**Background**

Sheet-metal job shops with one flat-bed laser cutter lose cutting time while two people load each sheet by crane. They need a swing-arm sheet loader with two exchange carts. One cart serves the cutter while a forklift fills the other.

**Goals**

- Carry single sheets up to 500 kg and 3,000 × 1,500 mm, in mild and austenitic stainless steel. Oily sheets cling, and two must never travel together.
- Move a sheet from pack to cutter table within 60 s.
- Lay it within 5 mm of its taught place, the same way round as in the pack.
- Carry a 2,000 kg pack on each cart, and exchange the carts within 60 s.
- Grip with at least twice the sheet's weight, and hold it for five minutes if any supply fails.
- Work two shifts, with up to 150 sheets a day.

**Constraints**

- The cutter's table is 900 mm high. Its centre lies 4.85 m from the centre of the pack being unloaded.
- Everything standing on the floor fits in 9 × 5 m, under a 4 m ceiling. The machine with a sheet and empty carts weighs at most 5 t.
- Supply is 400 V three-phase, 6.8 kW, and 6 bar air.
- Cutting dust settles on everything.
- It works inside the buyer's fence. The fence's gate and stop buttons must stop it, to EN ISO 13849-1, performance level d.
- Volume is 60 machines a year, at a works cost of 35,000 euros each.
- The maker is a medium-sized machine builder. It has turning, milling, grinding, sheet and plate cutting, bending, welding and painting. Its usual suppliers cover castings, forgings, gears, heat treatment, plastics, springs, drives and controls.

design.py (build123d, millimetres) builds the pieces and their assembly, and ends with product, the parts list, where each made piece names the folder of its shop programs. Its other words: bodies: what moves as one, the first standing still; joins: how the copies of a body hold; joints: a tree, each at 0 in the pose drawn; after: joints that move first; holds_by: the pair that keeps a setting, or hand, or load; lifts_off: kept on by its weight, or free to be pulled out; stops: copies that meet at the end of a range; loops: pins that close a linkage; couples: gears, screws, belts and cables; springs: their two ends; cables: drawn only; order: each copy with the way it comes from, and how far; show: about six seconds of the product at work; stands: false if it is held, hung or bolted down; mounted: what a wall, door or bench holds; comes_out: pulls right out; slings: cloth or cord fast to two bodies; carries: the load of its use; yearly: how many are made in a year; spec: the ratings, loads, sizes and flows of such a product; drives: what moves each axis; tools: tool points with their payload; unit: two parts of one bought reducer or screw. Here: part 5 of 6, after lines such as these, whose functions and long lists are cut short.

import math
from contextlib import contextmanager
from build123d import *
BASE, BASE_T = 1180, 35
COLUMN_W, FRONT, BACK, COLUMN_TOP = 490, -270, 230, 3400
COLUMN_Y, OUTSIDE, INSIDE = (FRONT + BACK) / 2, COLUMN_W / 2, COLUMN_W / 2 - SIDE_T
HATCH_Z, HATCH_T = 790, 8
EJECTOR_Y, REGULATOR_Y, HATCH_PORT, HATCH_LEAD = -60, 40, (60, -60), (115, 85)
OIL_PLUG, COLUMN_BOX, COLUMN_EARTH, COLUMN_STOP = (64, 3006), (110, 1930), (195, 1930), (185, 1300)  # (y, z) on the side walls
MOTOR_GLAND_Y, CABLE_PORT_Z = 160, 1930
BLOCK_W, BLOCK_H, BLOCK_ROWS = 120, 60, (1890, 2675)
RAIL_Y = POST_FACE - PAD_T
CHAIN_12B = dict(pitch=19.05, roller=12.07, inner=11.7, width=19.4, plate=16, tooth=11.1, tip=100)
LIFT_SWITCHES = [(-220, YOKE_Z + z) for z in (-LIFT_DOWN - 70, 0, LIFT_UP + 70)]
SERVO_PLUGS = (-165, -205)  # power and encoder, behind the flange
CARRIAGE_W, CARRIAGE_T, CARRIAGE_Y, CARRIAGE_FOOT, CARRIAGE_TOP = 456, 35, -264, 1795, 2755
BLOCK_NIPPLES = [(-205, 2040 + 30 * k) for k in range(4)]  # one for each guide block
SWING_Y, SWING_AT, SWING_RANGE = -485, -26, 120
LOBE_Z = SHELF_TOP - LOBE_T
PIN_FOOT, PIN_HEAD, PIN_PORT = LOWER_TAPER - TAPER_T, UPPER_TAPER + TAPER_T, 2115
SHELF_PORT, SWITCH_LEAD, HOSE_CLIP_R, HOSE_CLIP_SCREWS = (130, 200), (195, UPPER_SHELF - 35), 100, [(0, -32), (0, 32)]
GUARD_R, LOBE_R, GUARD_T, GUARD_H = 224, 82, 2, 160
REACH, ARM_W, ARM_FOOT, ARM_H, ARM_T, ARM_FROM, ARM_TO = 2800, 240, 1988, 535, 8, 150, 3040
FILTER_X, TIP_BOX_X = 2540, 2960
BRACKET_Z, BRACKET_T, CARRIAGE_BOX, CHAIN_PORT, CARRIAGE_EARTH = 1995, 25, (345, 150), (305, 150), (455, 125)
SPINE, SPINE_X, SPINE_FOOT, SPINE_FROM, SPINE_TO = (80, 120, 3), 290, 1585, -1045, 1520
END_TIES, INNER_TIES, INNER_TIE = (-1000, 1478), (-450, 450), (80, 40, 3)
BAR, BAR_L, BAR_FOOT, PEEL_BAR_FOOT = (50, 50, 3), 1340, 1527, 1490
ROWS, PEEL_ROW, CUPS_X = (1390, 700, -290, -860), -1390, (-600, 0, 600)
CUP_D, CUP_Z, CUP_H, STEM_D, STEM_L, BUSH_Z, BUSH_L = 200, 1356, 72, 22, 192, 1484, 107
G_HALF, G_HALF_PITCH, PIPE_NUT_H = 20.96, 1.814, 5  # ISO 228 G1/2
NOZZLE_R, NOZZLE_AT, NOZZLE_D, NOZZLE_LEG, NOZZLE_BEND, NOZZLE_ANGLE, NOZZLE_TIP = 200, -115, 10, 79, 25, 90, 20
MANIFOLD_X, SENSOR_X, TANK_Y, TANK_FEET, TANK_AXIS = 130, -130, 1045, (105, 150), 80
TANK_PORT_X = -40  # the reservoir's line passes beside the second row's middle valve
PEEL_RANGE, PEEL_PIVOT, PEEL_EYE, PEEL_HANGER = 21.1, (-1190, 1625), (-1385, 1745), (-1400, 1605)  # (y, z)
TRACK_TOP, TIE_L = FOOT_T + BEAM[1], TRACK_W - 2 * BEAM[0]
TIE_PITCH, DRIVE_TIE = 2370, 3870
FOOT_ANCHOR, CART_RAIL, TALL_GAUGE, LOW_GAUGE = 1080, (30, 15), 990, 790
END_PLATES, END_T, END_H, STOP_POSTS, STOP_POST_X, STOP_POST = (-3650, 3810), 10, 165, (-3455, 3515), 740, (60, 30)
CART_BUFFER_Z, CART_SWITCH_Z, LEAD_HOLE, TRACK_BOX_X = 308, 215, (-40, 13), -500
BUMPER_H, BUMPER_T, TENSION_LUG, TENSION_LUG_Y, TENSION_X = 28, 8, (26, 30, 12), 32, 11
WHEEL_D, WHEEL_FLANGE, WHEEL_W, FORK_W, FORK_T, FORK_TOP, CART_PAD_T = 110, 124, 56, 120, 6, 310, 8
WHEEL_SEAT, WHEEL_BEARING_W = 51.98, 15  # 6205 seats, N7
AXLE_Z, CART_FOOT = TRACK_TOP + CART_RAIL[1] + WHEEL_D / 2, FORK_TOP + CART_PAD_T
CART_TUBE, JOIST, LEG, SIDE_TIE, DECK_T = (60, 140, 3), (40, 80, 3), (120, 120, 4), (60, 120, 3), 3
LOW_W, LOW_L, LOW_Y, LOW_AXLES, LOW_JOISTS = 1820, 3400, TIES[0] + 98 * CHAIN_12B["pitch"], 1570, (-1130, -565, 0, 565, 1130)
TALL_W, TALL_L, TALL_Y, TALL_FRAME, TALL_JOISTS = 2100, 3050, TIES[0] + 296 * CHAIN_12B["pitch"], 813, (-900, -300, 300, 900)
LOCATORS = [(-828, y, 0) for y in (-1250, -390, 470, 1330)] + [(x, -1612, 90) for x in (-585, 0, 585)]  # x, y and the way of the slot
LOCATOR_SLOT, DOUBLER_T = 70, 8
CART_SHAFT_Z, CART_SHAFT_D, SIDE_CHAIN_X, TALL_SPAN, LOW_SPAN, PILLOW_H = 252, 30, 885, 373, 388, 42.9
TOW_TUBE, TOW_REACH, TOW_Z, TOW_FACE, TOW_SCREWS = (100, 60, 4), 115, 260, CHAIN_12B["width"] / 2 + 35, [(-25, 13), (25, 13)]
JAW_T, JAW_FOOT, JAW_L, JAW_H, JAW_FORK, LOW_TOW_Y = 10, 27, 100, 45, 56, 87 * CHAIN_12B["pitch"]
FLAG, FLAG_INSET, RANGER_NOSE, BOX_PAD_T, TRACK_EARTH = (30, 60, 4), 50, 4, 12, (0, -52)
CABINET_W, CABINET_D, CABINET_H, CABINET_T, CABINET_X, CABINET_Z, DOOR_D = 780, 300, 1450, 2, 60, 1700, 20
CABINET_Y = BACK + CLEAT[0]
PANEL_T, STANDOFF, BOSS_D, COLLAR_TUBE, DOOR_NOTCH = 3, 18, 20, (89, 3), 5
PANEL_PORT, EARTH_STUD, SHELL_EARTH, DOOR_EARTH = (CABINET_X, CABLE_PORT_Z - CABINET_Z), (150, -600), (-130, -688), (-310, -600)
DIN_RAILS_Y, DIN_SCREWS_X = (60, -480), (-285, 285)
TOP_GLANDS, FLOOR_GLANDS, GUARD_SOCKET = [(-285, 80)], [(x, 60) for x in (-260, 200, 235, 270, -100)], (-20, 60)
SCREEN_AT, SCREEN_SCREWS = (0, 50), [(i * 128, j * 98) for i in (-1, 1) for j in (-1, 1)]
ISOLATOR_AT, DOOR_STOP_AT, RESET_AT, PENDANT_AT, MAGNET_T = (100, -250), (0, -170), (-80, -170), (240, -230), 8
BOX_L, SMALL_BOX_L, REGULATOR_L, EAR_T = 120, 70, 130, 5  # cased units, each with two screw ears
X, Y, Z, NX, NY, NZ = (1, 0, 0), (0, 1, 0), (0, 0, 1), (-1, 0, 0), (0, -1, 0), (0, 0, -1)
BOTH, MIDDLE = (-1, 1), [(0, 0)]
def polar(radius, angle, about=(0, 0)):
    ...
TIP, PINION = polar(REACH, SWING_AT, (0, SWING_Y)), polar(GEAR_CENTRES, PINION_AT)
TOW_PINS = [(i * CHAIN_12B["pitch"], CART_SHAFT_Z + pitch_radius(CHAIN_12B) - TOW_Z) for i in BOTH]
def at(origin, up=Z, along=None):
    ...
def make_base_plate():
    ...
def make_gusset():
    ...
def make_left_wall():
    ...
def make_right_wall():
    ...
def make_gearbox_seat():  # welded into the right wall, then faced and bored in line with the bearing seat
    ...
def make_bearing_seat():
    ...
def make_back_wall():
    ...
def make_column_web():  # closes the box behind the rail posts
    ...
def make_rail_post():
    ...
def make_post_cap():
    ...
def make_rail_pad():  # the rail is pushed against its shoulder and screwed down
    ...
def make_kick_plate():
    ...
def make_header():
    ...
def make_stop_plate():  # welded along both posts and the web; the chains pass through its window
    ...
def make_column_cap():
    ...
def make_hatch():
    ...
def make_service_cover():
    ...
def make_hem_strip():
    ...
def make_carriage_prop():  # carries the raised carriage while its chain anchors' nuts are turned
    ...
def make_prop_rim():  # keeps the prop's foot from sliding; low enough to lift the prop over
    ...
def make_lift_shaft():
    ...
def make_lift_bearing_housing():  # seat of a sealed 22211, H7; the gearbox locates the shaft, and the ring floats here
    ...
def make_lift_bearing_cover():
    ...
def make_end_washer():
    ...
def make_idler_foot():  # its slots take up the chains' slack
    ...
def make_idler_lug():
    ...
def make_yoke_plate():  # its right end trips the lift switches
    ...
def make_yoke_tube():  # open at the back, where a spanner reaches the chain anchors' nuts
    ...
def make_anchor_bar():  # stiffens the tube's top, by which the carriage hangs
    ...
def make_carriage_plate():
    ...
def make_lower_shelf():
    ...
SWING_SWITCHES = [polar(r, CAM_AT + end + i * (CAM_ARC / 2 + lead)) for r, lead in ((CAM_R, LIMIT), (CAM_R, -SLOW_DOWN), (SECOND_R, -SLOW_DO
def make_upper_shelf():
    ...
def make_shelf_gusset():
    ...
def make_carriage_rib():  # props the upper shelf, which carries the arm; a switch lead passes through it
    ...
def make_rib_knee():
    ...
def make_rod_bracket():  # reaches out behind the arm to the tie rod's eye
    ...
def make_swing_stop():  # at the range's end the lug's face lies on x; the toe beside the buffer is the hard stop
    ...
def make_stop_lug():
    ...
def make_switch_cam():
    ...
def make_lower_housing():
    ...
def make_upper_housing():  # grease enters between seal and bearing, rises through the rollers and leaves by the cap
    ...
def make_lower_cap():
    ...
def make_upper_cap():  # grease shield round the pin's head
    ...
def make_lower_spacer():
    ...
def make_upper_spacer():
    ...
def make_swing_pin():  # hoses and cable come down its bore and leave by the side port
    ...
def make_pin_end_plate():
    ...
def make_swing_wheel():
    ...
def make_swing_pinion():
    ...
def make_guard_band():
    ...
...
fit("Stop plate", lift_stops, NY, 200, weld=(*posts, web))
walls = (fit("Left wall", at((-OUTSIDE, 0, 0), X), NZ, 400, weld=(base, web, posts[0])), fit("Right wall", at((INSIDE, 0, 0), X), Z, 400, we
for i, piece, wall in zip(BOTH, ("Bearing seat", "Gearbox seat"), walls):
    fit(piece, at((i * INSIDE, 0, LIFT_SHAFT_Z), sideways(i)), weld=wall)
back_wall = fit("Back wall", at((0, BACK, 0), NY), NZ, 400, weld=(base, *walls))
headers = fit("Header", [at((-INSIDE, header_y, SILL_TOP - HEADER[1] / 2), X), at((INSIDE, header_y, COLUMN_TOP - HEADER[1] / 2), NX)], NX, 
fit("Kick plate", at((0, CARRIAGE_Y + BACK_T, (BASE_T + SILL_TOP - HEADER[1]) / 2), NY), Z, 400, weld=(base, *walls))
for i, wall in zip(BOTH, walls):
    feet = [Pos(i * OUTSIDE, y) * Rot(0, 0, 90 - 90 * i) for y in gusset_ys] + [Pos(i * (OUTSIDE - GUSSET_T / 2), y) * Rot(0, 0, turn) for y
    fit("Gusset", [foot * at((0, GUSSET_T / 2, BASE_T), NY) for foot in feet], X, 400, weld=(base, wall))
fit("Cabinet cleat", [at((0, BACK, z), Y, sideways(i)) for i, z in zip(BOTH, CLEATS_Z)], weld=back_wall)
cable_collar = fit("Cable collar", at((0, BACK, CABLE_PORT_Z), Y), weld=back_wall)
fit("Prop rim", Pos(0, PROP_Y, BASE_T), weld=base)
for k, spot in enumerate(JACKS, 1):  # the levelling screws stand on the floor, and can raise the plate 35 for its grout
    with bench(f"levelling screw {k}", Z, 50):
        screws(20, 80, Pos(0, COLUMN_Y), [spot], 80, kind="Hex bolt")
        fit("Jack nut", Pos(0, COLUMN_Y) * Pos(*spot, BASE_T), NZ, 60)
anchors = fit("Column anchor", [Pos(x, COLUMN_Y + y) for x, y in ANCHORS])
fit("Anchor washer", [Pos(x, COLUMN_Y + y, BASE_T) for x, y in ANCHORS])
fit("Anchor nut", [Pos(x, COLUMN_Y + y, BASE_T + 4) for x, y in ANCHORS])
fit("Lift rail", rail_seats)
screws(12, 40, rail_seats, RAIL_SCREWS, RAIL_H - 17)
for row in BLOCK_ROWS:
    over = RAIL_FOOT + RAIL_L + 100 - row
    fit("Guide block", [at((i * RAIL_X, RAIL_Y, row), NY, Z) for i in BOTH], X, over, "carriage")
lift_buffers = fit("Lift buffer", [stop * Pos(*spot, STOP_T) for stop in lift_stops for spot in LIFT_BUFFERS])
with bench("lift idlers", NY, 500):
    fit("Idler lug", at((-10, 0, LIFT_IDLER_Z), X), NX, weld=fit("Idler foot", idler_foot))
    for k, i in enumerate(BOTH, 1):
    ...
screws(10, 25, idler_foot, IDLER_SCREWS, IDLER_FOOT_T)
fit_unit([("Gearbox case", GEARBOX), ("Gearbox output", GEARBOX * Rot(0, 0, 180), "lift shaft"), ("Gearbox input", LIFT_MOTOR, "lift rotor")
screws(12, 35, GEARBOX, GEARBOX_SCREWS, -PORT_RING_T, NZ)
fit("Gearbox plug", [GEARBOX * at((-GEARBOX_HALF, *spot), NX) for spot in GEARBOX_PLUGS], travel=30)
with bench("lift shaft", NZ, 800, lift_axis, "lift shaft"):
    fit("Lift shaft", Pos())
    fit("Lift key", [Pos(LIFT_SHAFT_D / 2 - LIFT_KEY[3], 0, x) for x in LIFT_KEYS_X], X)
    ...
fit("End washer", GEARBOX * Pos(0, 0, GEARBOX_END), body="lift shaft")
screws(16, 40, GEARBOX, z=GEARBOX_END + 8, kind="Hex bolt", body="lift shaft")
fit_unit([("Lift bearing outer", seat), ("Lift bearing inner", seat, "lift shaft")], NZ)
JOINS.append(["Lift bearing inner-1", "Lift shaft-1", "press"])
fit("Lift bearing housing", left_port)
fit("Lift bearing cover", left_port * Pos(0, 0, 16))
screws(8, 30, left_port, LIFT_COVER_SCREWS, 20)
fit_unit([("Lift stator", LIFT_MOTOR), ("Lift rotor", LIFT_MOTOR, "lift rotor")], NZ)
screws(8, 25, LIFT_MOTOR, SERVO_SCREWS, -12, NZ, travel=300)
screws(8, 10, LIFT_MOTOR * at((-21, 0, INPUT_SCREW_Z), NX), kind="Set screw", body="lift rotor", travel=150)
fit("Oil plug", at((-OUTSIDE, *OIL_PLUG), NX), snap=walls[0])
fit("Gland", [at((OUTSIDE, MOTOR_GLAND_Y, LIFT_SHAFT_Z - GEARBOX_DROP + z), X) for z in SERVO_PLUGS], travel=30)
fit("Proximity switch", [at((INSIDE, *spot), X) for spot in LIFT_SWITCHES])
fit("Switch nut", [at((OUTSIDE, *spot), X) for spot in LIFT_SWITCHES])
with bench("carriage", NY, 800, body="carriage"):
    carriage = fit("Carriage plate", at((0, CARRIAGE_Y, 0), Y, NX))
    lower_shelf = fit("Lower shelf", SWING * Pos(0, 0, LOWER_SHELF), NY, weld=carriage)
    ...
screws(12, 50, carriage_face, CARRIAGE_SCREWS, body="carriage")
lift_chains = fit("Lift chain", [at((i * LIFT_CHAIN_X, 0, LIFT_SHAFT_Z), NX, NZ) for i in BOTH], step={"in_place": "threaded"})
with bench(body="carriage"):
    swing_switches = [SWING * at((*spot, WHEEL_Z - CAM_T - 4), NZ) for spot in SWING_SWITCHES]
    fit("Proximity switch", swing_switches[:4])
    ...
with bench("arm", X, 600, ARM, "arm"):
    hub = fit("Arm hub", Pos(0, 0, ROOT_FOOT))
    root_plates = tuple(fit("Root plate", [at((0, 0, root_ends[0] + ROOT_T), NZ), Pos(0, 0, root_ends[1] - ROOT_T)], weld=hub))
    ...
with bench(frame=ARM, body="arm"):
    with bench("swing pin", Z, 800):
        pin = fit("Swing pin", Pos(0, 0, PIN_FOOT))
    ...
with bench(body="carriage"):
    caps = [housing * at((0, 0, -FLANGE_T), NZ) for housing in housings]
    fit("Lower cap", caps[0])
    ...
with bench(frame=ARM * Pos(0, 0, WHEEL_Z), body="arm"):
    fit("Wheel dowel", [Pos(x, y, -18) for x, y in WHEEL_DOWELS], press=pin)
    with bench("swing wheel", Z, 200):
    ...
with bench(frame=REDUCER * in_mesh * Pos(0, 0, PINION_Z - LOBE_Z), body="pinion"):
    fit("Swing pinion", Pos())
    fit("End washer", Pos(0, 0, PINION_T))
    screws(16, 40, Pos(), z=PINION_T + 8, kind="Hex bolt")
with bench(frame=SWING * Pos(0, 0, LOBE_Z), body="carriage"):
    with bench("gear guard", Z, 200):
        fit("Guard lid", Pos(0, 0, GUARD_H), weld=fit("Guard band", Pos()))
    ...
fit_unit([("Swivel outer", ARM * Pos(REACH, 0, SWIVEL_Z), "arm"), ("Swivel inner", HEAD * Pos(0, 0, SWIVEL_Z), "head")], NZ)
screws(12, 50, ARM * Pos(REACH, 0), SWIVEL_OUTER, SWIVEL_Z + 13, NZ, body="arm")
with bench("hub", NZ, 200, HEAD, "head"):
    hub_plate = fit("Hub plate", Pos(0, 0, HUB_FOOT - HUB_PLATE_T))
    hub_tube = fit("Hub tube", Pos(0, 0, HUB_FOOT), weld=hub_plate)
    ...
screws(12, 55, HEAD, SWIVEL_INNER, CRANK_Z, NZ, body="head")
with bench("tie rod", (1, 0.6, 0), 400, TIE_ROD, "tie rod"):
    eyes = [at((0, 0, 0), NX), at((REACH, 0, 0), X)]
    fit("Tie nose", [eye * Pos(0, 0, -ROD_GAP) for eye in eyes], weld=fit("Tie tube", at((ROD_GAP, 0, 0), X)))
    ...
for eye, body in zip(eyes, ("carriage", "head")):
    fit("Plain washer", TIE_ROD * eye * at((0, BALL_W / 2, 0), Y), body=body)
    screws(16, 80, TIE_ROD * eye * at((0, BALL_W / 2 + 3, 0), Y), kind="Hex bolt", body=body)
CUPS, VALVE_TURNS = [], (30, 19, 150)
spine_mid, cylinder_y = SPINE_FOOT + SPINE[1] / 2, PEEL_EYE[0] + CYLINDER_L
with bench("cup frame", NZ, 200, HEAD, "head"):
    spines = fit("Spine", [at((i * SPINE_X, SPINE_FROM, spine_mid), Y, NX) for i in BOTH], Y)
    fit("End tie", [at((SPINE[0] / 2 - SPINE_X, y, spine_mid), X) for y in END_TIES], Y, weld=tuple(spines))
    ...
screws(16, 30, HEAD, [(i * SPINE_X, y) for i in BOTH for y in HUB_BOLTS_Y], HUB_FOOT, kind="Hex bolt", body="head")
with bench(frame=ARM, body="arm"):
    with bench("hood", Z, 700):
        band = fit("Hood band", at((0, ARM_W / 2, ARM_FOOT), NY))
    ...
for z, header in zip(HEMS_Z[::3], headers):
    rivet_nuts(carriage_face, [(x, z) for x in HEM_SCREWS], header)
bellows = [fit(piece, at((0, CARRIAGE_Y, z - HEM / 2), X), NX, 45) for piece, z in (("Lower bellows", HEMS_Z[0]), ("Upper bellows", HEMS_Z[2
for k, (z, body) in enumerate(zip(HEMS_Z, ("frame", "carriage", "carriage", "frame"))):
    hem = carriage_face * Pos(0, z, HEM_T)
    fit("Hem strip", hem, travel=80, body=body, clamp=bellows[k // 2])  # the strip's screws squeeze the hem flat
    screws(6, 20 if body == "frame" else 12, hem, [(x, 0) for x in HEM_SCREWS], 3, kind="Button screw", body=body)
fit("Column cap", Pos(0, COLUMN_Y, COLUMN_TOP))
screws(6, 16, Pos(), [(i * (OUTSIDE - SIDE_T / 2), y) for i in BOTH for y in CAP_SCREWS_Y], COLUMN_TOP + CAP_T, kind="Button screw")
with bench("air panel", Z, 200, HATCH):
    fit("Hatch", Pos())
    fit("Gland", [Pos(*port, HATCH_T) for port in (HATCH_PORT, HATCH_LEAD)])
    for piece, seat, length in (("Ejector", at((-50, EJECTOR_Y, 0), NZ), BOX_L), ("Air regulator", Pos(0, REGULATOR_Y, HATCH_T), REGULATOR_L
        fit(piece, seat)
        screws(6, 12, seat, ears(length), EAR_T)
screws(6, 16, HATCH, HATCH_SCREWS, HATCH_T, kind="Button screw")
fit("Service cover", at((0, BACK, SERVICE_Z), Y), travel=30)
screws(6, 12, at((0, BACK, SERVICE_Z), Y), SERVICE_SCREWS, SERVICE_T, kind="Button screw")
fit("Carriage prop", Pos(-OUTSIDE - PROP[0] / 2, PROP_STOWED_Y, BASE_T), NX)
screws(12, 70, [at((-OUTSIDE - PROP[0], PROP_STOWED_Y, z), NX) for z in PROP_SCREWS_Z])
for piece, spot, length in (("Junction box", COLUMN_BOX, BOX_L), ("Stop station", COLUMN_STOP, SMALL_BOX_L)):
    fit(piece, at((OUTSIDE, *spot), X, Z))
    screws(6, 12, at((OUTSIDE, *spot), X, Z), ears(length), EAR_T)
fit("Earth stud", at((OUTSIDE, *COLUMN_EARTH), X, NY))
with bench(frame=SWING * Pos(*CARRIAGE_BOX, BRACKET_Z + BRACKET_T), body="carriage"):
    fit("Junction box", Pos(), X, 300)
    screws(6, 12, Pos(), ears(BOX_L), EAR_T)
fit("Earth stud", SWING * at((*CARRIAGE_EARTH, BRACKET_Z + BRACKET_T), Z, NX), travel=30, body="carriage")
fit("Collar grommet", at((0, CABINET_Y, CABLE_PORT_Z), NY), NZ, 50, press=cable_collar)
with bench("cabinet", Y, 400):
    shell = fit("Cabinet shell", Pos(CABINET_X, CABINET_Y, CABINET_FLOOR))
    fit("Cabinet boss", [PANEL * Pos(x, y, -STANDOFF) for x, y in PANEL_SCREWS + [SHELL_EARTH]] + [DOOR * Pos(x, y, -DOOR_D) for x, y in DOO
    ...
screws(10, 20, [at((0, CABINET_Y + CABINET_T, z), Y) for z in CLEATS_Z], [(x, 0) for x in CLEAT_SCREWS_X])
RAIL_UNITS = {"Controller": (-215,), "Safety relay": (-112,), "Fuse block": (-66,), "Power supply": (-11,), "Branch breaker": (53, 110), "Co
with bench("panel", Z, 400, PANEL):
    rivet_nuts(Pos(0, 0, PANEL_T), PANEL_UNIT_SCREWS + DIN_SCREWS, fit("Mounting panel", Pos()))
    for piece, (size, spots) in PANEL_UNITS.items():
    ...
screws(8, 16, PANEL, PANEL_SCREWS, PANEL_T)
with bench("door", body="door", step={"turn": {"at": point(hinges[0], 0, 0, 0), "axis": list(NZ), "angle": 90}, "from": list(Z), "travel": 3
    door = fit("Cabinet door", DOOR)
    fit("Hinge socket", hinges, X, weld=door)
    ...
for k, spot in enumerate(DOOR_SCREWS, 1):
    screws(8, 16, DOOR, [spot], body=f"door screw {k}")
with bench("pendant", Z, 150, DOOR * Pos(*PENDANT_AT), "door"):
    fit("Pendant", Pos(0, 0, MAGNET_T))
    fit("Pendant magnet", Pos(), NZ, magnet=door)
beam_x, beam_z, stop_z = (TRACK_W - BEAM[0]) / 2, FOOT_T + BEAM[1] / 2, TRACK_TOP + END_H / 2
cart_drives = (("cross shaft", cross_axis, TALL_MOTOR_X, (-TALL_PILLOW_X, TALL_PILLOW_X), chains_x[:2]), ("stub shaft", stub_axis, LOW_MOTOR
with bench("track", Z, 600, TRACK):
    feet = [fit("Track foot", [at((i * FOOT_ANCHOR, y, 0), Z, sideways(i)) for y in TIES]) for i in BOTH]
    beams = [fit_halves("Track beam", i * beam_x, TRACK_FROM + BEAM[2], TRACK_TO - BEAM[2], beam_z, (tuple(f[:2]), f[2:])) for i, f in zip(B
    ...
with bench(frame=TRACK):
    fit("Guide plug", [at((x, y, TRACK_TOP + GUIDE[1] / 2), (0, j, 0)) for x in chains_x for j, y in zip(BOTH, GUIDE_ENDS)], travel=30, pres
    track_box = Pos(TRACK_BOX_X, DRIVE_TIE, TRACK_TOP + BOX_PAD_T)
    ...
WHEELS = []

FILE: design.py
def fit_cart_frame(cart, width, length, foot, joists):
    middle, top = foot + CART_TUBE[1] / 2, foot + CART_TUBE[1]
    sides = fit(f"{cart} side", [at((i * (width - CART_TUBE[0]) / 2, -length / 2, middle), Y, sideways(i)) for i in BOTH], X)
    ends = fit(f"{cart} end", [at((-width / 2, j * (length - CART_TUBE[0]) / 2, middle), X, (0, j, 0)) for j in BOTH], X, weld=tuple(sides))
    joists = fit(f"{cart} joist", [at((CART_TUBE[0] - width / 2, y, top - JOIST[1] / 2), X) for y in joists], Y, weld=tuple(sides))
    deck = fit(f"{cart} deck", Pos(0, 0, top), weld=(*sides, *ends, *joists))
    return sides, [(side, end) for side in sides for end in ends], deck


def fit_tow(chain, carrier):
    arm = fit("Tow arm", chain * at((TOW_FACE, 0, CART_FOOT - TOW_TUBE[1] / 2), X), NY, weld=carrier)
    fit("Tow cap", chain * at((TOW_FACE + TOW_REACH, 0, CART_FOOT - TOW_TUBE[1] / 2), X), weld=arm)
    fit("Tow block", chain * at((CHAIN_12B["width"] / 2, 0, TOW_Z), X), NY, weld=arm)


def fit_wheels(cart, gauge, axles_y, pads, heads):
    """Four forks, each with a wheel on two bearings; heads is 1 if the axles' heads look outward."""
    corners = [(i, j) for i in BOTH for j in BOTH]
    forks = fit("Wheel fork", [at((i * gauge, j * axles_y + FORK_W / 2, AXLE_Z), NY) for i, j in corners], NY, weld=pads)
    if cart == "tall cart":  # its forks lie at its very ends
        fit("Bumper plate", [at((i * gauge, j * (axles_y + FORK_W / 2), FORK_TOP - FORK_T - BUMPER_H / 2), (0, -j, 0), sideways(j)) for i, j in corners], NZ, weld=forks)
    fit("Switch flag", [at((FLAG_INSET - gauge, j * (axles_y + FORK_W / 2), AXLE_Z - 10), (0, j, 0)) for j in BOTH], weld=forks[:2])
    for i, j in corners:
        axle, wheel = at((i * gauge, j * axles_y, AXLE_Z), sideways(i * heads), Z), f"wheel {len(WHEELS) + 1}"
        with bench(wheel, NZ, 150):
            tyre = fit("Cart wheel" if i < 0 else "Plain wheel", axle, body=wheel)
            for k in BOTH:
                seat = axle * at((0, 0, k * (WHEEL_W / 2 - WHEEL_BEARING_W)), (0, 0, k))
                JOINS.append([fit_unit([("Wheel bearing outer", seat, wheel), ("Wheel bearing inner", seat)])[0], tyre, "press"])
                fit("Wheel spacer", [seat * Pos(0, 0, WHEEL_BEARING_W)] + [seat * Rot(180, 0, 0)] * (k < 0))
        fit("Wheel axle", axle)
        fit("Axle washer", axle * at((0, 0, -FORK_W / 2), NZ), travel=30)
        fit("Axle nut", axle * at((0, 0, -FORK_W / 2 - 3), NZ), travel=30)
        WHEELS.append((wheel, cart, tyre, point(BENCH[-1]["frame"] * axle, 0, 0, 0)))


LOW, TALL = TRACK * Pos(0, LOW_Y), TRACK * Pos(0, TALL_Y)
tall_tows = [Rot(0, 0, turn) * Pos(SIDE_CHAIN_X, 0) for turn in (0, 180)]
with bench("low cart", Z, 300, LOW, "low cart"):
    sides, corners, deck = fit_cart_frame("Low", LOW_W, LOW_L, CART_FOOT, LOW_JOISTS)
    fit_tow(Pos(0, LOW_TOW_Y), corners[1][1])  # under the far end, where a hand reaches it
    locators = [Pos(x, y, CART_FOOT + CART_TUBE[1]) * Rot(0, 0, way) for x, y, way in LOCATORS]
    fit("Slot doubler", [place * Rot(180, 0, 0) for place in locators], weld=deck)
    pads = fit("Corner pad", [at((i * ((LOW_W - CORNER_PAD[0]) / 2 - 5), j * (LOW_L - CORNER_PAD[1]) / 2, CART_FOOT), NZ) for i in BOTH for j in BOTH], weld=corners)
    fit("Bumper plate", [at((i * (STOP_POST_X + 28), j * LOW_L / 2, FORK_TOP - BUMPER_H / 2), (0, -j, 0), sideways(-j)) for i in BOTH for j in BOTH], Y, weld=pads)
    fit_wheels("low cart", LOW_GAUGE, LOW_AXLES, pads, 1)
    fit("Locating pin", [place * Pos(0, 0, DECK_T) for place in locators])
    fit("Plain washer", [place * at((0, 0, -DOUBLER_T), NZ) for place in locators])
    fit("Plain nut", [place * at((0, 0, -DOUBLER_T - 3), NZ) for place in locators])
with bench("tall cart", Z, 300, TALL, "tall cart"):
    sides, corners, deck = fit_cart_frame("Tall", TALL_W, TALL_L, TALL_FRAME, TALL_JOISTS)
    leg_spots = [(i * TALL_GAUGE, j * (TALL_L - LEG[1]) / 2) for i in BOTH for j in BOTH]
    pads = fit("Leg pad", [at((x, y, TALL_FRAME), NZ) for x, y in leg_spots], weld=corners)
    legs = fit("Cart leg", [Pos(x, y, CART_FOOT) for x, y in leg_spots], NZ, weld=pads)
    pads = fit("Leg pad", [at((x, y, CART_FOOT), NZ) for x, y in leg_spots], weld=legs)
    side_ties = fit("Side tie", [at((i * (TALL_W - SIDE_TIE[0]) / 2, LEG[1] - TALL_L / 2, CART_FOOT + SIDE_TIE[1] / 2), Y, NX) for i in BOTH], NY, weld=[tuple(legs[:2]), tuple(legs[2:])])
    for chain, carrier in zip(tall_tows, reversed(side_ties)):
        fit_tow(chain, carrier)
    fit_wheels("tall cart", TALL_GAUGE, (TALL_L - LEG[1]) / 2, pads, -1)
for chain, body in ((LOW * Pos(0, LOW_TOW_Y), "low cart"), *[(TALL * tow, "tall cart") for tow in tall_tows]):
    jaw = chain * at((-CHAIN_12B["width"] / 2 - JAW_T, 0, TOW_Z), X)
    fit("Tow jaw", jaw, NZ, 50, body)
    screws(8, 35, jaw, TOW_SCREWS, 9, NZ, body=body, travel=400)
    screws(5, 40, jaw, TOW_PINS, 0, NZ, body=body, travel=400)
fit("Sheet", HEAD * at((0, 0, CUP_Z), NZ), body="head")  # it hangs on the cups by vacuum


# ---------------------------------------------------------------- Cables and hoses

CABLES, COLLAR_WAYS = [], []
POWER, FEEDBACK, SIGNAL, AIR, VACUUM, SHEATH = "orange plastic", "#5a4a8a plastic", "grey plastic", "blue plastic", "red plastic", "black rubber"
EARTH, FLOOR = "green-yellow plastic", Pos()


def on(body, frame, *spots):
    return [(body, Vector(point(frame, *spot))) for spot in spots]


def lay(d, finish, *runs):
    """A line from corner to corner, bent round a little over three diameters."""
    corners = [corner for run in runs for corner in run]
    ways = [(b[1] - a[1]).normalized() for a, b in zip(corners, corners[1:])]
    through = [(*corners[0], ways[0])]
    for (body, corner), before, after in zip(corners[1:], ways, ways[1:]):
        leg = 3.2 * d * math.tan(math.radians(before.get_angle(after)) / 2)
        through += [(body, corner - before * leg, before), (body, corner + after * leg, after)][leg < 0.5:]
    through.append((*corners[-1], ways[-1]))
    CABLES.append({"d": d, "finish": finish, "through": [[body, [round(v, 1) for v in spot], [round(v, 3) for v in way]] for body, spot, way in through]})


def wire(d, finish, z, *spots):
    """In the cabinet, z off the panel unless a corner says otherwise."""
    lay(d, finish, on("frame", PANEL, *[(*spot, z)[:3] for spot in spots]))


def jumper(d, finish, z, start, end, y):
    wire(d, finish, z, start, (start[0], y), (end[0], y), end)


# Mains: gland, terminals, main switch, breaker, filter, two contactors in series, then the servo drives; the inverters and the 24 V supply have branch breakers
glands_x, gland_y = [CABINET_X + x for x, y in FLOOR_GLANDS], CABINET_Y + FLOOR_GLANDS[0][1]
TERMINAL_FOOT, TERMINAL_TOP, ROW_FOOT, ROW_TOP = DIN_RAILS_Y[1] - 30, DIN_RAILS_Y[1] + 30, DIN_RAILS_Y[0] - 50, DIN_RAILS_Y[0] + 50
DRIVE_FOOT, DRIVE_TOP, INVERTER_TOP = 337.5, 582.5, 482.5


def to_floor(x, d):
    """From the terminals down through a gland, and over the base plate's edge."""
    return on("frame", FLOOR, (x, gland_y, CABINET_Z + TERMINAL_FOOT), (x, gland_y, BASE_T + d), (x, 620, BASE_T + d), (x, 760, d / 2))


lay(14, SHEATH, to_floor(glands_x[0], 14), on("frame", FLOOR, (glands_x[0], 900, 7), (100, 1400, 7)))
wire(10, SHEATH, 40, (ISOLATOR_AT[0], TERMINAL_TOP), (ISOLATOR_AT[0], ISOLATOR_AT[1] - SMALL_BOX_L / 2))
wire(10, SHEATH, 48, (ISOLATOR_AT[0], ISOLATOR_AT[1] + SMALL_BOX_L / 2), (ISOLATOR_AT[0], -60), (275, -60), (275, ROW_FOOT))
wire(10, SHEATH, 40, (270, ROW_TOP), (270, 160), (340, 160), (340, -350), (210, -350), (210, -290))
wire(10, SHEATH, 30, (210, -90), (210, ROW_FOOT))
jumper(10, SHEATH, 40, (225, ROW_TOP), (152, ROW_TOP), 150)
wire(10, SHEATH, 30, (150, ROW_FOOT), (150, -120), (-330, -120), (-330, 630), (-260, 630), (-260, DRIVE_TOP))
jumper(10, SHEATH, 40, (-210, DRIVE_TOP), (-130, DRIVE_TOP), 630)
jumper(10, SHEATH, 62, (175, ROW_FOOT), (105, ROW_FOOT), -28)
wire(8, SHEATH, 60, (110, ROW_TOP), (110, 175), (205, 175), (205, 530), (150, 530), (150, INVERTER_TOP))
jumper(8, SHEATH, 40, (45, INVERTER_TOP), (125, INVERTER_TOP), 530)
wire(8, SHEATH, 90, (-240, DRIVE_TOP), (-240, 670), (260, 670, 35), (260, DRIVE_TOP, 35))
wire(4, EARTH, PANEL_T + 3, (230, TERMINAL_FOOT, 22), (230, EARTH_STUD[1]), (EARTH_STUD[0] + 18, EARTH_STUD[1]))
wire(4, EARTH, 22, (-60, TERMINAL_FOOT), (-60, SHELL_EARTH[1]), (SHELL_EARTH[0] + 18, SHELL_EARTH[1], 3))

# 24 V by way of the fuse block, and the drives' bus
jumper(10, SHEATH, 66, (240, -90), (53, ROW_FOOT), -48)
jumper(8, SHEATH, 60, (62, ROW_TOP), (5, ROW_TOP), 145)
jumper(5, SIGNAL, 30, (-25, ROW_TOP), (-60, ROW_TOP), 135)
jumper(5, SIGNAL, 20, (-75, ROW_FOOT), (-110, ROW_FOOT), -12)
jumper(5, SIGNAL, 20, (-65, ROW_FOOT), (-170, ROW_FOOT), -22)
wire(6, SIGNAL, 45, (-55, ROW_FOOT), (-55, TERMINAL_TOP))
wire(5, SIGNAL, 45, (-78, ROW_TOP), (-78, DRIVE_FOOT))
jumper(5, SIGNAL, 55, (-70, ROW_TOP), (-235, DRIVE_FOOT), 165)
wire(6, FEEDBACK, 30, (-250, ROW_TOP), (-250, DRIVE_FOOT))
for a, b in ((-195, -140), (-75, 5), (55, 115)):
    jumper(6, FEEDBACK, 25, (a, DRIVE_FOOT), (b, DRIVE_FOOT), 310)
wire(5, SIGNAL, 60, (-260, ROW_TOP), (-260, 200), (-345, 200), (-345, 685), (285, 685), (285, 713))
wire(10, SIGNAL, 50, (-FLOOR_GLANDS[3][0], ROW_FOOT), (-FLOOR_GLANDS[3][0], TERMINAL_TOP))
for x, y, gland in zip((20, 150), (-290, -305), FLOOR_GLANDS[1:]):
    wire(10, POWER, 140, (x, DRIVE_FOOT), (x, y), (-gland[0], y), (-gland[0], -400, 35), (-gland[0], TERMINAL_TOP, 35))

# From the safety relay: both contactors, safe torque off on all four drives, the PLC, and the terminals of pendant and guard socket
for k, x in enumerate(RAIL_UNITS["Contactor"]):
    jumper(5, SIGNAL, 78, (-95 - 8 * k, ROW_FOOT), (x, ROW_FOOT), -15 - 10 * k)
wire(6, SIGNAL, 85, (-115, ROW_TOP), (-115, DRIVE_FOOT))
for start, end, y in ((-128, -200, 295), (-105, 40, 295), (-95, 165, 283)):
    jumper(6, SIGNAL, 85, (start, ROW_TOP), (end, DRIVE_FOOT), y)
jumper(5, SIGNAL, 35, (-125, ROW_TOP), (-160, ROW_TOP), 135)
wire(8, SIGNAL, 50, (-100, ROW_FOOT), (-100, TERMINAL_TOP))
lay(8, SIGNAL, on("frame", Pos(CABINET_X + GUARD_SOCKET[0], gland_y), (0, 0, CABINET_Z + TERMINAL_FOOT), (0, 0, CABINET_FLOOR + 8)))
lay(8, SHEATH, on("frame", Pos(glands_x[4], gland_y), (0, 0, CABINET_Z + TERMINAL_FOOT), (0, 0, 920)),  # the rest of the pendant's lead hangs in a coil
    on("door", DOOR, (PENDANT_AT[0], 920 - CABINET_Z, 25), (PENDANT_AT[0], PENDANT_AT[1] - PENDANT[1] / 2, 25)))


def to_door(d, finish, start, y, z, *end):
    """Across the panel to the hinge, down into a hanging loop that lets the door open, and back along the door, z behind its face."""
    lay(d, finish, on("frame", PANEL, start, (start[0], y, start[2]), (-335, y, start[2]), (-335, y - 150, start[2])),
        on("door", DOOR, (-335, y - 150, z), (-335, end[0][1], z), *[(*spot, z)[:3] for spot in end]))


to_door(6, FEEDBACK, (-270, ROW_FOOT, 70), -30, -62, SCREEN_AT, (*SCREEN_AT, -36))

to_door(4, SIGNAL, (-80, ROW_FOOT, 60), -45, -72, (0, FAN_AT[1] - 100), (0, FAN_AT[1] - 100, -15), (0, FAN_AT[1] - 60, -15))
to_door(4, SIGNAL, (-70, ROW_FOOT, 50), -55, -54, (SCREEN_AT[0] - 60, SCREEN_AT[1] - 40), (SCREEN_AT[0] - 60, SCREEN_AT[1] - 40, -36))
for k, spot in enumerate((RESET_AT, DOOR_STOP_AT)):
    to_door(5, SIGNAL, (-125, ROW_FOOT, 95 - 10 * k), -170, -80 - 8 * k, spot, (*spot, -50))
to_door(4, EARTH, (-160, TERMINAL_FOOT, 50), -530, -60, (DOOR_EARTH[0] + 50, DOOR_EARTH[1]), (DOOR_EARTH[0] + 50, DOOR_EARTH[1], -DOOR_D - 3), (DOOR_EARTH[0] + 18, DOOR_EARTH[1], -DOOR_D - 3))


def to_column(x, y, z, across, up):
    """From a unit in the cabinet through the collar into the column's rear box."""
    COLLAR_WAYS.append((len(CABLES), (across, up)))
    return on("frame", PANEL, (x, y, z), (x, PANEL_PORT[1] + up, z), (PANEL_PORT[0] - across, PANEL_PORT[1] + up, z))


# Up the column to the lift motor, and to the junction box on its right wall
for d, finish, x, z, across, plug in ((12, POWER, -270, 170, 0, SERVO_PLUGS[0]), (8, FEEDBACK, -220, 150, 18, SERVO_PLUGS[1])):
    rise, level = 130 + 2 * across, point(LIFT_MOTOR, 0, 0, plug)[2]
    lay(d, finish, to_column(x, DRIVE_FOOT, z, across, 26), on("frame", Pos(0, MOTOR_GLAND_Y), (across, 0, CABLE_PORT_Z + 26), (rise, 0, CABLE_PORT_Z + 26), (rise, 0, level)),
        on("frame", LIFT_MOTOR, (MOTOR_GLAND_Y, 0, plug), (90, 0, plug)))
wall_box = Pos(0, *COLUMN_BOX)
for d, finish, start, across, up in ((12, POWER, (-125, DRIVE_FOOT, 115), -14, 8), (8, FEEDBACK, (-100, DRIVE_FOOT, 100), 0, 8), (10, SIGNAL, (-180, ROW_TOP, 65), 14, 8),
                                     (6, SIGNAL, (-122, ROW_TOP, 75), -14, -6)):
    lay(d, finish, to_column(*start, across, up), on("frame", wall_box, (across, across, up), (OUTSIDE, across, up)))
lay(4, EARTH, on("frame", PANEL, (260, TERMINAL_TOP, 15), (260, -400, 15), (310, -400, 15)), to_column(310, ROW_TOP, 15, 18, -2)[1:], on("frame", wall_box, (18, 18, -2), (OUTSIDE, 18, -2)))
lay(16, VACUUM, on("frame", HATCH, (-50, EJECTOR_Y + 30, -40), (-50, 300, -40)), on("frame", wall_box, (100, 0, -400), (100, 0, -12), (OUTSIDE, 0, -12)))
lay(10, AIR, on("frame", HATCH, (-90, EJECTOR_Y + 30, -40), (-90, 300, -40)), on("frame", wall_box, (140, -16, -400), (140, -16, -10), (OUTSIDE, -16, -10)))

# Down the column: from the safety relay to the stop station and the dump valve, and from the PLC to the ejector; the pressure switch shares the dump valve's cable
drop_z = CABLE_PORT_Z - 22
lay(6, SIGNAL, to_column(-110, ROW_TOP, 100, 14, -22), on("frame", FLOOR, (14, COLUMN_STOP[0], drop_z), (14, *COLUMN_STOP), (OUTSIDE, *COLUMN_STOP)))
lay(6, SIGNAL, to_column(-100, ROW_TOP, 40, -14, -22), on("frame", FLOOR, (-14, BACK - 70, drop_z)),
    on("frame", HATCH, (14, 400, -70), (HATCH_LEAD[0], 250, -70), (*HATCH_LEAD, -70), (*HATCH_LEAD, 60), (HATCH_LEAD[0], REGULATOR_Y, 60), (REGULATOR_L / 2, REGULATOR_Y, 60)))
lay(5, SIGNAL, to_column(-195, ROW_TOP, 48, 0, -22), on("frame", FLOOR, (0, BACK - 55, drop_z)), on("frame", HATCH, (0, EJECTOR_Y + 30, -55)))
lay(12, AIR, on("frame", HATCH, (HATCH_PORT[0], REGULATOR_Y - 30, 50), (*HATCH_PORT, 50), (*HATCH_PORT, -45), (10, EJECTOR_Y, -45)))
lay(16, AIR, on("frame", HATCH, (35, REGULATOR_Y, HATCH_T + 70), (35, REGULATOR_Y, 160)), on("frame", FLOOR, (-35, BACK + 160, 50), (-35, 620, 50), (-35, 760, 8), (-35, 900, 8), (200, 1400, 8)))
for (y, z), up in zip(LIFT_SWITCHES, (-30, 10, 30)):
    tail = INSIDE + SWITCH_L - 5
    lay(5, SHEATH, on("frame", FLOOR, (tail, y + 6, z), (tail, y + 40, z), (OUTSIDE + 15, y + 120, z), (OUTSIDE + 15, up, z)), on("frame", wall_box, (OUTSIDE + 15, up - COLUMN_BOX[0], up), (OUTSIDE + 15, -35, up)))

# A hanging energy tube takes the swing motor's two cables, the signals, the vacuum, the air and an earth lead to the carriage; only the earth lead is drawn in it
chain_port, LOOP_Z = SWING * Pos(*CHAIN_PORT), 1250
for d, finish in ((40, SHEATH), (4, EARTH)):
    lay(d, finish, on("frame", wall_box, (OUTSIDE + 38, 0, -60), (OUTSIDE + 38, 0, LOOP_Z - COLUMN_BOX[1])))
    CABLES[-1]["through"] += [["carriage", point(chain_port, 0, 0, z), list(Z)] for z in (BRACKET_Z - 100, BRACKET_Z + BRACKET_T)]
box_z, box_left, box_front = BRACKET_Z + BRACKET_T, CARRIAGE_BOX[0] - 60, CARRIAGE_BOX[1] - 35
lay(4, EARTH, on("frame", Pos(OUTSIDE + 3, 0, COLUMN_EARTH[1]), (0, COLUMN_BOX[0] + 35, 0), (0, COLUMN_EARTH[0] - 18, 0)))
lay(4, EARTH, on("carriage", SWING * Pos(0, CARRIAGE_EARTH[1], box_z + 3), (box_left + BOX_L, 0, 0), (CARRIAGE_EARTH[0] - 18, 0, 0)))
for d, reach, plug in ((12, 156, SERVO_PLUGS[0]), (8, 128, SERVO_PLUGS[1])):
    x, y = polar(reach, SWING_AT, PINION)
    lay(d, SHEATH, on("carriage", SWING, (x, box_front, box_z + 35), (x, y, box_z + 35)), on("carriage", SWING_MOTOR, (reach, 0, plug), (90, 0, plug)))
for k, (x, y) in enumerate(SWING_SWITCHES):
    (back, port), tail, down, level = SWITCH_LEAD, swing_switches[k].position.Z - SWITCH_L + 5, 105, box_z + 8 + 4 * k
    corners = [(x, y + 6, tail), *[(across, back, port) for across in (x, down)[x > 85:]], (down, back, level), (box_left - 50, 175, level), (box_left, 175, level)]
    lay(4, SHEATH, on("carriage", SWING, *corners))

# Grease lines behind the carriage plate, from each nipple to a guide block's end cap
for (x, z), (i, row) in zip(BLOCK_NIPPLES, ((-1, 0), (1, 0), (1, 1), (-1, 1))):
    back, cap = CARRIAGE_Y + CARRIAGE_T, BLOCK_ROWS[row] - BOTH[row] * 76.5
    across = [(x, back + 14, z), (-x - 6, back + 14, z)] if i > 0 else []
    lay(4, "clear", on("carriage", FLOOR, (x, back - 5, z), *across, (i * (-x - 6), RAIL_Y - 15, z), (i * (-x - 6), RAIL_Y - 15, cap)))


def to_arm(side):
    """Up through the shelf, through the clip under the guard's lid, down the pin, where it twists over 600 mm, and by the lined port along the arm."""
    x, y, over = SHELF_PORT[0] + 17 * side, CARRIAGE_BOX[1] - 17 * side, LOBE_Z + GUARD_H - 10
    mouth = polar(14 * side, -35)
    return (on("carriage", SWING, (box_left, y, box_z + 42), (box_left - 30, y, box_z + 42), (x, SHELF_PORT[1], box_z + 42), (x, SHELF_PORT[1], over), (*mouth, over))
            + on("arm", ARM, (0, -14 * side, PIN_PORT), (300, -14 * side, PIN_PORT), (600, -42 * side, ARM_FOOT + 115)))


def to_head(side, z):
    """Down through the swivel, where it twists with the frame."""
    return on("arm", ARM, (REACH, -30 * side, ARM_FOOT + 115)) + on("head", HEAD, (*polar(30 * side, SWING_AT - 90), z))


tank_z, deck_z, unit_x = SPINE_FOOT + TANK_AXIS, SPINE_FOOT + INNER_TIE[1], head_units[0].position.X
lay(16, VACUUM, to_arm(0), on("arm", ARM, (FILTER_X - 32, 0, ARM_FOOT + 115)))
lay(16, SHEATH, on("arm", ARM, (FILTER_X + 32, 0, ARM_FOOT + 115)), to_head(0, tank_z), on("head", HEAD, (TANK_PORT_X, ROWS[1] - 100, tank_z), (TANK_PORT_X, TANK_Y - 288, tank_z)))
lay(10, SHEATH, to_arm(1), on("arm", ARM, (FILTER_X + 100, -42, ARM_FOOT + 115)), to_head(1, deck_z + 20), on("head", HEAD, (unit_x, -250, deck_z + 20), (unit_x, INNER_TIES[0] + 35, deck_z + 20)))
lay(8, SIGNAL, to_arm(-1), on("arm", ARM, (TIP_BOX_X, 42, ARM_FOOT + 115), (TIP_BOX_X, 42, ARM_FOOT + ARM_T + 70)))
lay(8, SHEATH, on("arm", ARM, (TIP_BOX_X, 20, ARM_FOOT + ARM_T + 70), (TIP_BOX_X, 20, ARM_FOOT + 115)), to_head(-1, deck_z + 20),
    on("head", HEAD, (unit_x, 250, deck_z + 20), (unit_x, INNER_TIES[1] - 35, deck_z + 20)))

# On the cup frame: vacuum, blow-off air and a signal lead to each row's manifold, and a hose from there to each cup
for k, (row, foot, body) in enumerate([(y, BAR_FOOT, "head") for y in ROWS] + [(PEEL_ROW, PEEL_BAR_FOOT, "peel row")]):
    bar = HEAD * Pos(0, row, foot + BAR[1] / 2)
    port_z = BUSH_Z + BUSH_L + PIPE_NUT_H + VALVE_PORT[1] - foot - BAR[1] / 2
    for d, start, run_x, end_x in ((10, (100, TANK_Y + (80, -80, -50, -20, 10)[k], tank_z), 150 + 15 * k, 150), (5, (unit_x + 60, INNER_TIES[1] + 24 - 12 * k, deck_z + 20), 128 - 7 * (k > 2) * (k - 2), 130),
                                   (6, (unit_x + 60, INNER_TIES[0] + 24 - 12 * k, deck_z + 12), 165 + 10 * k, 160)):
        end = [(run_x, 530, start[2] - foot - 25), (run_x, 470, 45), (run_x, 300, 45)] if row == PEEL_ROW else [(run_x, 38, start[2] - foot - 25)]
        last = [(end_x, 130, 0), (end_x, 65, 0)] if row == PEEL_ROW else [(end_x, 38, 38), (end_x, 38, 18)]
        lay(d, SHEATH, on("head", HEAD, start, (run_x, *start[1:])), on("head", bar, *end), on(body, bar, *last))
    for x, turn, (cup, *_) in zip(CUPS_X, VALVE_TURNS, CUPS[3 * k:]):
        drop = polar(90 if x else 118, turn, (x, 0))
        end = [(*drop, 0), (MANIFOLD_X + math.copysign(35, x), drop[1], 0)] if x else [(*drop, 18)]
        lay(10, SHEATH, on(cup, bar, (*polar(VALVE_PORT[0], turn, (x, 0)), port_z), (*drop, port_z)), on(body, bar, *end))
valves = HEAD * Pos(unit_x, INNER_TIES[0] - 35, deck_z + 20)
for k, x in enumerate(CUPS_X):
    tip = polar(NOZZLE_R, NOZZLE_AT, (x, 0))
    port, run = 42 + 7 * k, tip[0] - x + 8 * (k - 1)
    lay(6, SHEATH, on("head", valves, (port, 0, 0), (port, -60, 0), *[(run - unit_x, y, z) for y, z in ((-250, 0), (-380, 0), (-440, -85), (-600, -85))]),
        on("peel row", bar, (run, 100, 45), *([(run, -70, 45), (tip[0], -70, 45)] if x else [])), on(CUPS[k - 3][0], bar, (*tip, 45), (*tip, -35)))
for k, i in enumerate(BOTH, 1):
    for x, along in ((35, 46), (20, 183)):
        lay(8, SHEATH, on("head", valves, (i * x, 0, 0), (i * x, -100, 0), (i * x, -350, 85), (i * x, -480, 85)),
            on(f"cylinder {k}", HEAD, (unit_x + i * x, cylinder_y - along, PEEL_EYE[1] - 10), (i * (SPINE_X - 37.5), cylinder_y - along, PEEL_EYE[1] - 10)))
lay(5, SHEATH, on("head", HEAD, (SENSOR_X, ROWS[-1] - 60, CUP_Z + 195), (SENSOR_X, ROWS[-1] - 60, deck_z + 10), (SENSOR_X, INNER_TIES[0] - 35, deck_z + 10)))
lay(6, SHEATH, on("head", HEAD, (unit_x - 40, INNER_TIES[0] + 35, deck_z + 20), (unit_x - 40, INNER_TIES[1] - 35, deck_z + 20)))

# Along the floor to the far end of the track: the two cart motors, and the box for the four distance switches
for (name, axis, motor_x, pillows_x, sprockets_x), x, y in zip(cart_drives, glands_x[1:], (4340, 4320)):
    lay(10, SHEATH, to_floor(x, 10), on("frame", FLOOR, (x, y, 5)), on("frame", TRACK, (motor_x + 100, y, 5), (motor_x + 100, y, CART_SHAFT_Z + 40), (motor_x + 100, axis.position.Y + 225, CART_SHAFT_Z + 40)))
lay(8, SHEATH, to_floor(glands_x[3], 8), on("frame", FLOOR, (glands_x[3], 4300, 4)), on("frame", TRACK, (TRACK_BOX_X, 4300, 4), (TRACK_BOX_X, 4000, 4), (TRACK_BOX_X, 4000, 210), (TRACK_BOX_X, DRIVE_TIE + 35, 210)))
lay(4, EARTH, on("frame", TRACK * track_box, (50, -35, 3), (50, TRACK_EARTH[1], 3), (TRACK_EARTH[0] + 18, TRACK_EARTH[1], 3)))
behind, lying, through_z = 90, TRACK_TOP + 3, TRACK_TOP + LEAD_HOLE[1]
for k, way in enumerate((
        [(-beam_x - LEAD_HOLE[0], END_PLATES[0] - behind, through_z), (-beam_x - LEAD_HOLE[0], END_PLATES[1] + 165, through_z), (-690, END_PLATES[1] + 165, through_z)],
        [(FLAG_INSET - TALL_GAUGE, END_PLATES[1] + 180, 200), (-675, END_PLATES[1] + 180, 200)],
        [(-690, STOP_POSTS[0] - behind, lying), (-690, -3400, lying), (-758, -3300, lying), (-758, 3300, lying), (-690, 3400, lying), (-690, 3700, lying)],
        [(-675, 3650, 210)])):
    port = DRIVE_TIE + (8, 24, -8, -24)[k]
    lay(5, SHEATH, on("frame", TRACK * switch_seats[k], (0, 0, RANGER_NOSE - SWITCH_L), (0, 0, -behind)), on("frame", TRACK, *way, (way[-1][0], port, 210), (TRACK_BOX_X - 60, port, 210)))


def copies(piece, shape):
    return [place * shape for place in PLACES[piece]]


if __name__ == "__main__":
    assembly = Compound(children=[
        *copies("Base plate", make_base_plate()),  # Base plate
        *copies("Rail post", make_rail_post()),  # Rail post
        *copies("Post cap", make_post_cap()),  # Post cap
        *copies("Rail pad", make_rail_pad()),  # Rail pad
        *copies("Column web", make_column_web()),  # Column web
        *copies("Stop plate", make_stop_plate()),  # Stop plate
        *copies("Left wall", make_left_wall()),  # Left wall
        *copies("Right wall", make_right_wall()),  # Right wall
        *copies("Bearing seat", make_bearing_seat()),  # Bearing seat
        *copies("Gearbox seat", make_gearbox_seat()),  # Gearbox seat
        *copies("Back wall", make_back_wall()),  # Back wall
        *copies("Header", make_header()),  # Header
        *copies("Kick plate", make_kick_plate()),  # Kick plate
        *copies("Gusset", make_gusset()),  # Gusset
        *copies("Cabinet cleat", make_cabinet_cleat()),  # Cabinet cleat
        *copies("Cable collar", make_cable_collar()),  # Cable collar
        *copies("Prop rim", make_prop_rim()),  # Prop rim
        *copies("Hex bolt M20x80", make_hex_bolt(20, 80)),  # Hex bolt M20x80
        *copies("Jack nut", make_jack_nut()),  # Jack nut
        *copies("Column anchor", make_column_anchor()),  # Column anchor
        *copies("Anchor washer", make_anchor_washer()),  # Anchor washer
        *copies("Anchor nut", make_anchor_nut()),  # Anchor nut
        *copies("Lift rail", make_lift_rail()),  # Lift rail
        *copies("Cap screw M12x40", make_cap_screw(12, 40)),  # Cap screw M12x40
        *copies("Guide block", make_guide_block()),  # Guide block
        *copies("Lift buffer", make_lift_buffer()),  # Lift buffer
        *copies("Idler foot", make_idler_foot()),  # Idler foot
        *copies("Idler lug", make_idler_lug()),  # Idler lug
        *copies("Lift idler", make_lift_idler()),  # Lift idler
        *copies("Lift idler race", make_lift_idler_race()),  # Lift idler race
        *copies("Hex bolt M20x120", make_hex_bolt(20, 120)),  # Hex bolt M20x120
        *copies("Axle nut", make_axle_nut()),  # Axle nut
        *copies("Cap screw M10x25", make_cap_screw(10, 25)),  # Cap screw M10x25
        *copies("Gearbox case", make_gearbox_case()),  # Gearbox case
        *copies("Gearbox output", make_gearbox_output()),  # Gearbox output
        *copies("Gearbox input", make_gearbox_input()),  # Gearbox input
        *copies("Cap screw M12x35", make_cap_screw(12, 35)),  # Cap screw M12x35
        *copies("Gearbox plug", make_gearbox_plug()),  # Gearbox plug
        *copies("Lift shaft", make_lift_shaft()),  # Lift shaft
        *copies("Lift key", make_lift_key()),  # Lift key
        *copies("Lift sprocket", make_lift_sprocket()),  # Lift sprocket
        *copies("Lift chain", make_lift_chain()),  # Lift chain
        *copies("Set screw M10x12", make_set_screw(10, 12)),  # Set screw M10x12
        *copies("Gearbox key", make_gearbox_key()),  # Gearbox key
        *copies("End washer", make_end_washer()),  # End washer
        *copies("Hex bolt M16x40", make_hex_bolt(16, 40)),  # Hex bolt M16x40
        *copies("Lift bearing outer", make_lift_bearing_outer()),  # Lift bearing outer
        *copies("Lift bearing inner", make_lift_bearing_inner()),  # Lift bearing inner
        *copies("Lift bearing housing", make_lift_bearing_housing()),  # Lift bearing housing
        *copies("Lift bearing cover", make_lift_bearing_cover()),  # Lift bearing cover
        *copies("Cap screw M8x30", make_cap_screw(8, 30)),  # Cap screw M8x30
        *copies("Lift stator", make_lift_stator()),  # Lift stator
        *copies("Lift rotor", make_lift_rotor()),  # Lift rotor
        *copies("Cap screw M8x25", make_cap_screw(8, 25)),  # Cap screw M8x25
        *copies("Set screw M8x10", make_set_screw(8, 10)),  # Set screw M8x10
        *copies("Oil plug", make_oil_plug()),  # Oil plug
        *copies("Gland", make_gland()),  # Gland
        *copies("Proximity switch", make_proximity_switch()),  # Proximity switch
        *copies("Switch nut", make_switch_nut()),  # Switch nut
        *copies("Carriage plate", make_carriage_plate()),  # Carriage plate
        *copies("Lower shelf", make_lower_shelf()),  # Lower shelf
        *copies("Upper shelf", make_upper_shelf()),  # Upper shelf
        *copies("Shelf gusset", make_shelf_gusset()),  # Shelf gusset
        *copies("Carriage rib", make_carriage_rib()),  # Carriage rib
        *copies("Rib knee", make_rib_knee()),  # Rib knee
        *copies("Rod bracket", make_rod_bracket()),  # Rod bracket
        *copies("Swing stop", make_swing_stop()),  # Swing stop

        *copies("Swing buffer", make_swing_buffer()),  # Swing buffer
        *copies("Cap screw M8x35", make_cap_screw(8, 35)),  # Cap screw M8x35
        *copies("Yoke plate", make_yoke_plate()),  # Yoke plate
        *copies("Yoke tube", make_yoke_tube()),  # Yoke tube
        *copies("Anchor bar", make_anchor_bar()),  # Anchor bar
        *copies("Chain anchor", make_chain_anchor()),  # Chain anchor
        *copies("Plain nut", make_plain_nut()),  # Plain nut
        *copies("Flange nut", make_flange_nut()),  # Flange nut
        *copies("Cap screw M12x50", make_cap_screw(12, 50)),  # Cap screw M12x50
        *copies("Grease nipple", make_grease_nipple()),  # Grease nipple
        *copies("Second switch", make_second_switch()),  # Second switch
        *copies("Lower housing", make_lower_housing()),  # Lower housing
        *copies("Upper housing", make_upper_housing()),  # Upper housing
        *copies("Lip seal", make_lip_seal()),  # Lip seal
        *copies("Taper cup", make_taper_cup()),  # Taper cup
        *copies("Arm hub", make_arm_hub()),  # Arm hub
        *copies("Root plate", make_root_plate()),  # Root plate
        *copies("Root shell", make_root_shell()),  # Root shell
        *copies("Root wall", make_root_wall()),  # Root wall
        *copies("Arm bottom", make_arm_bottom()),  # Arm bottom
        *copies("Diaphragm", make_diaphragm()),  # Diaphragm
        *copies("Arm side", make_arm_side()),  # Arm side
        *copies("Arm top", make_arm_top()),  # Arm top
        *copies("Swivel seat", make_swivel_seat()),  # Swivel seat
        *copies("Vacuum filter", make_vacuum_filter()),  # Vacuum filter
        *copies("Junction box", make_junction_box()),  # Junction box
        *copies("Cap screw M6x12", make_cap_screw(6, 12)),  # Cap screw M6x12
        *copies("Swing pin", make_swing_pin()),  # Swing pin
        *copies("Taper cone", make_taper_cone()),  # Taper cone
        *copies("Upper spacer", make_upper_spacer()),  # Upper spacer
        *copies("Pin key", make_pin_key()),  # Pin key
        *copies("Lower spacer", make_lower_spacer()),  # Lower spacer
        *copies("Preload shim", make_preload_shim()),  # Preload shim
        *copies("Pin end plate", make_pin_end_plate()),  # Pin end plate
        *copies("Cap screw M16x40", make_cap_screw(16, 40)),  # Cap screw M16x40
        *copies("Port liner", make_port_liner()),  # Port liner
        *copies("Hand cover", make_hand_cover()),  # Hand cover
        *copies("Button screw M6x12", make_button_screw(6, 12)),  # Button screw M6x12
        *copies("Lower cap", make_lower_cap()),  # Lower cap
        *copies("Upper cap", make_upper_cap()),  # Upper cap
        *copies("Cap screw M8x20", make_cap_screw(8, 20)),  # Cap screw M8x20
        *copies("Reducer case", make_reducer_case()),  # Reducer case
        *copies("Reducer output", make_reducer_output()),  # Reducer output
        *copies("Reducer input", make_reducer_input()),  # Reducer input
        *copies("Swing stator", make_swing_stator()),  # Swing stator
        *copies("Swing rotor", make_swing_rotor()),  # Swing rotor
        *copies("Wheel dowel", make_wheel_dowel()),  # Wheel dowel
        *copies("Swing wheel", make_swing_wheel()),  # Swing wheel
        *copies("Stop lug", make_stop_lug()),  # Stop lug
        *copies("Cap screw M16x75", make_cap_screw(16, 75)),  # Cap screw M16x75
        *copies("Switch cam", make_switch_cam()),  # Switch cam
        *copies("Cap screw M10x65", make_cap_screw(10, 65)),  # Cap screw M10x65
        *copies("Cap screw M12x70", make_cap_screw(12, 70)),  # Cap screw M12x70
        *copies("Swing pinion", make_swing_pinion()),  # Swing pinion
        *copies("Guard band", make_guard_band()),  # Guard band
        *copies("Guard lid", make_guard_lid()),  # Guard lid
        *copies("Nipple nut", make_nipple_nut()),  # Nipple nut
        *copies("Hose clip", make_hose_clip()),  # Hose clip
        *copies("Swivel outer", make_swivel_outer()),  # Swivel outer
        *copies("Swivel inner", make_swivel_inner()),  # Swivel inner
        *copies("Hub plate", make_hub_plate()),  # Hub plate
        *copies("Hub tube", make_hub_tube()),  # Hub tube
        *copies("Crank flange", make_crank_flange()),  # Crank flange
        *copies("Hub rib", make_hub_rib()),  # Hub rib
        *copies("Hub grommet", make_hub_grommet()),  # Hub grommet
        *copies("Pilot ring", make_pilot_ring()),  # Pilot ring
        *copies("Cap screw M12x55", make_cap_screw(12, 55)),  # Cap screw M12x55
        *copies("Tie tube", make_tie_tube()),  # Tie tube
        *copies("Tie nose", make_tie_nose()),  # Tie nose
        *copies("Rod end", make_rod_end()),  # Rod end
        *copies("Rod end ball", make_rod_end_ball()),  # Rod end ball
        *copies("Thin nut", make_thin_nut()),  # Thin nut
        *copies("Eye sleeve", make_eye_sleeve()),  # Eye sleeve
        *copies("Plain washer", make_plain_washer()),  # Plain washer
        *copies("Hex bolt M16x80", make_hex_bolt(16, 80)),  # Hex bolt M16x80
        *copies("Spine", make_spine()),  # Spine
        *copies("End tie", make_end_tie()),  # End tie
        *copies("Inner tie", make_inner_tie()),  # Inner tie
        *copies("Spine cap", make_spine_cap()),  # Spine cap
        *copies("Peel tongue", make_peel_tongue()),  # Peel tongue
        *copies("Cylinder lug", make_cylinder_lug()),  # Cylinder lug
        *copies("Hub pad", make_hub_pad()),  # Hub pad
        *copies("Tank strap", make_tank_strap()),  # Tank strap
        *copies("Hub dowel", make_hub_dowel()),  # Hub dowel
        *copies("Reservoir", make_reservoir()),  # Reservoir
        *copies("Cap screw M8x12", make_cap_screw(8, 12)),  # Cap screw M8x12
        *copies("Rivet nut", make_rivet_nut()),  # Rivet nut
        *copies("Valve terminal", make_valve_terminal()),  # Valve terminal
        *copies("Cap screw M6x20", make_cap_screw(6, 20)),  # Cap screw M6x20
        *copies("Cross bar", make_cross_bar()),  # Cross bar
        *copies("Saddle", make_saddle()),  # Saddle
        *copies("Bar plug", make_bar_plug()),  # Bar plug
        *copies("Bush sleeve", make_bush_sleeve()),  # Bush sleeve
        *copies("Stem bush", make_stem_bush()),  # Stem bush
        *copies("Bush nut", make_bush_nut()),  # Bush nut
        *copies("Cup stem", make_cup_stem()),  # Cup stem
        *copies("Stem nut", make_stem_nut()),  # Stem nut
        *copies("Vacuum cup", make_vacuum_cup()),  # Vacuum cup
        *copies("Stem spring", make_stem_spring()),  # Stem spring
        *copies("Cup valve", make_cup_valve()),  # Cup valve
        *copies("Zone manifold", make_zone_manifold()),  # Zone manifold
        *copies("Sensor tab", make_sensor_tab()),  # Sensor tab
        *copies("Sheet sensor", make_sheet_sensor()),  # Sheet sensor
        *copies("Clamp plate", make_clamp_plate()),  # Clamp plate
        *copies("Cap screw M8x140", make_cap_screw(8, 140)),  # Cap screw M8x140
        *copies("Peel bush", make_peel_bush()),  # Peel bush
        *copies("Peel tie", make_peel_tie()),  # Peel tie
        *copies("Peel cheek", make_peel_cheek()),  # Peel cheek
        *copies("Peel post", make_peel_post()),  # Peel post
        *copies("Nozzle arm", make_nozzle_arm()),  # Nozzle arm
        *copies("Steady pin", make_steady_pin()),  # Steady pin
        *copies("Nozzle collar", make_nozzle_collar()),  # Nozzle collar
        *copies("Air nozzle", make_air_nozzle()),  # Air nozzle
        *copies("Set screw M6x6", make_set_screw(6, 6)),  # Set screw M6x6
        *copies("Nozzle union", make_nozzle_union()),  # Nozzle union
        *copies("Peel cylinder", make_peel_cylinder()),  # Peel cylinder
        *copies("Peel piston", make_peel_piston()),  # Peel piston
        *copies("Piston nut", make_piston_nut()),  # Piston nut
        *copies("Piston eye", make_piston_eye()),  # Piston eye
        *copies("Eye spacer", make_eye_spacer()),  # Eye spacer
        *copies("Pivot screw", make_pivot_screw()),  # Pivot screw
        *copies("Pivot nut", make_pivot_nut()),  # Pivot nut
        *copies("Hex bolt M16x30", make_hex_bolt(16, 30)),  # Hex bolt M16x30
        *copies("Hood band", make_hood_band()),  # Hood band
        *copies("Hood cheek", make_hood_cheek()),  # Hood cheek
        *copies("Lower bellows", make_lower_bellows()),  # Lower bellows
        *copies("Upper bellows", make_upper_bellows()),  # Upper bellows
        *copies("Hem strip", make_hem_strip()),  # Hem strip
        *copies("Button screw M6x20", make_button_screw(6, 20)),  # Button screw M6x20
        *copies("Column cap", make_column_cap()),  # Column cap
        *copies("Button screw M6x16", make_button_screw(6, 16)),  # Button screw M6x16
        *copies("Hatch", make_hatch()),  # Hatch
        *copies("Ejector", make_ejector()),  # Ejector
        *copies("Air regulator", make_air_regulator()),  # Air regulator
        *copies("Service cover", make_service_cover()),  # Service cover
        *copies("Carriage prop", make_carriage_prop()),  # Carriage prop
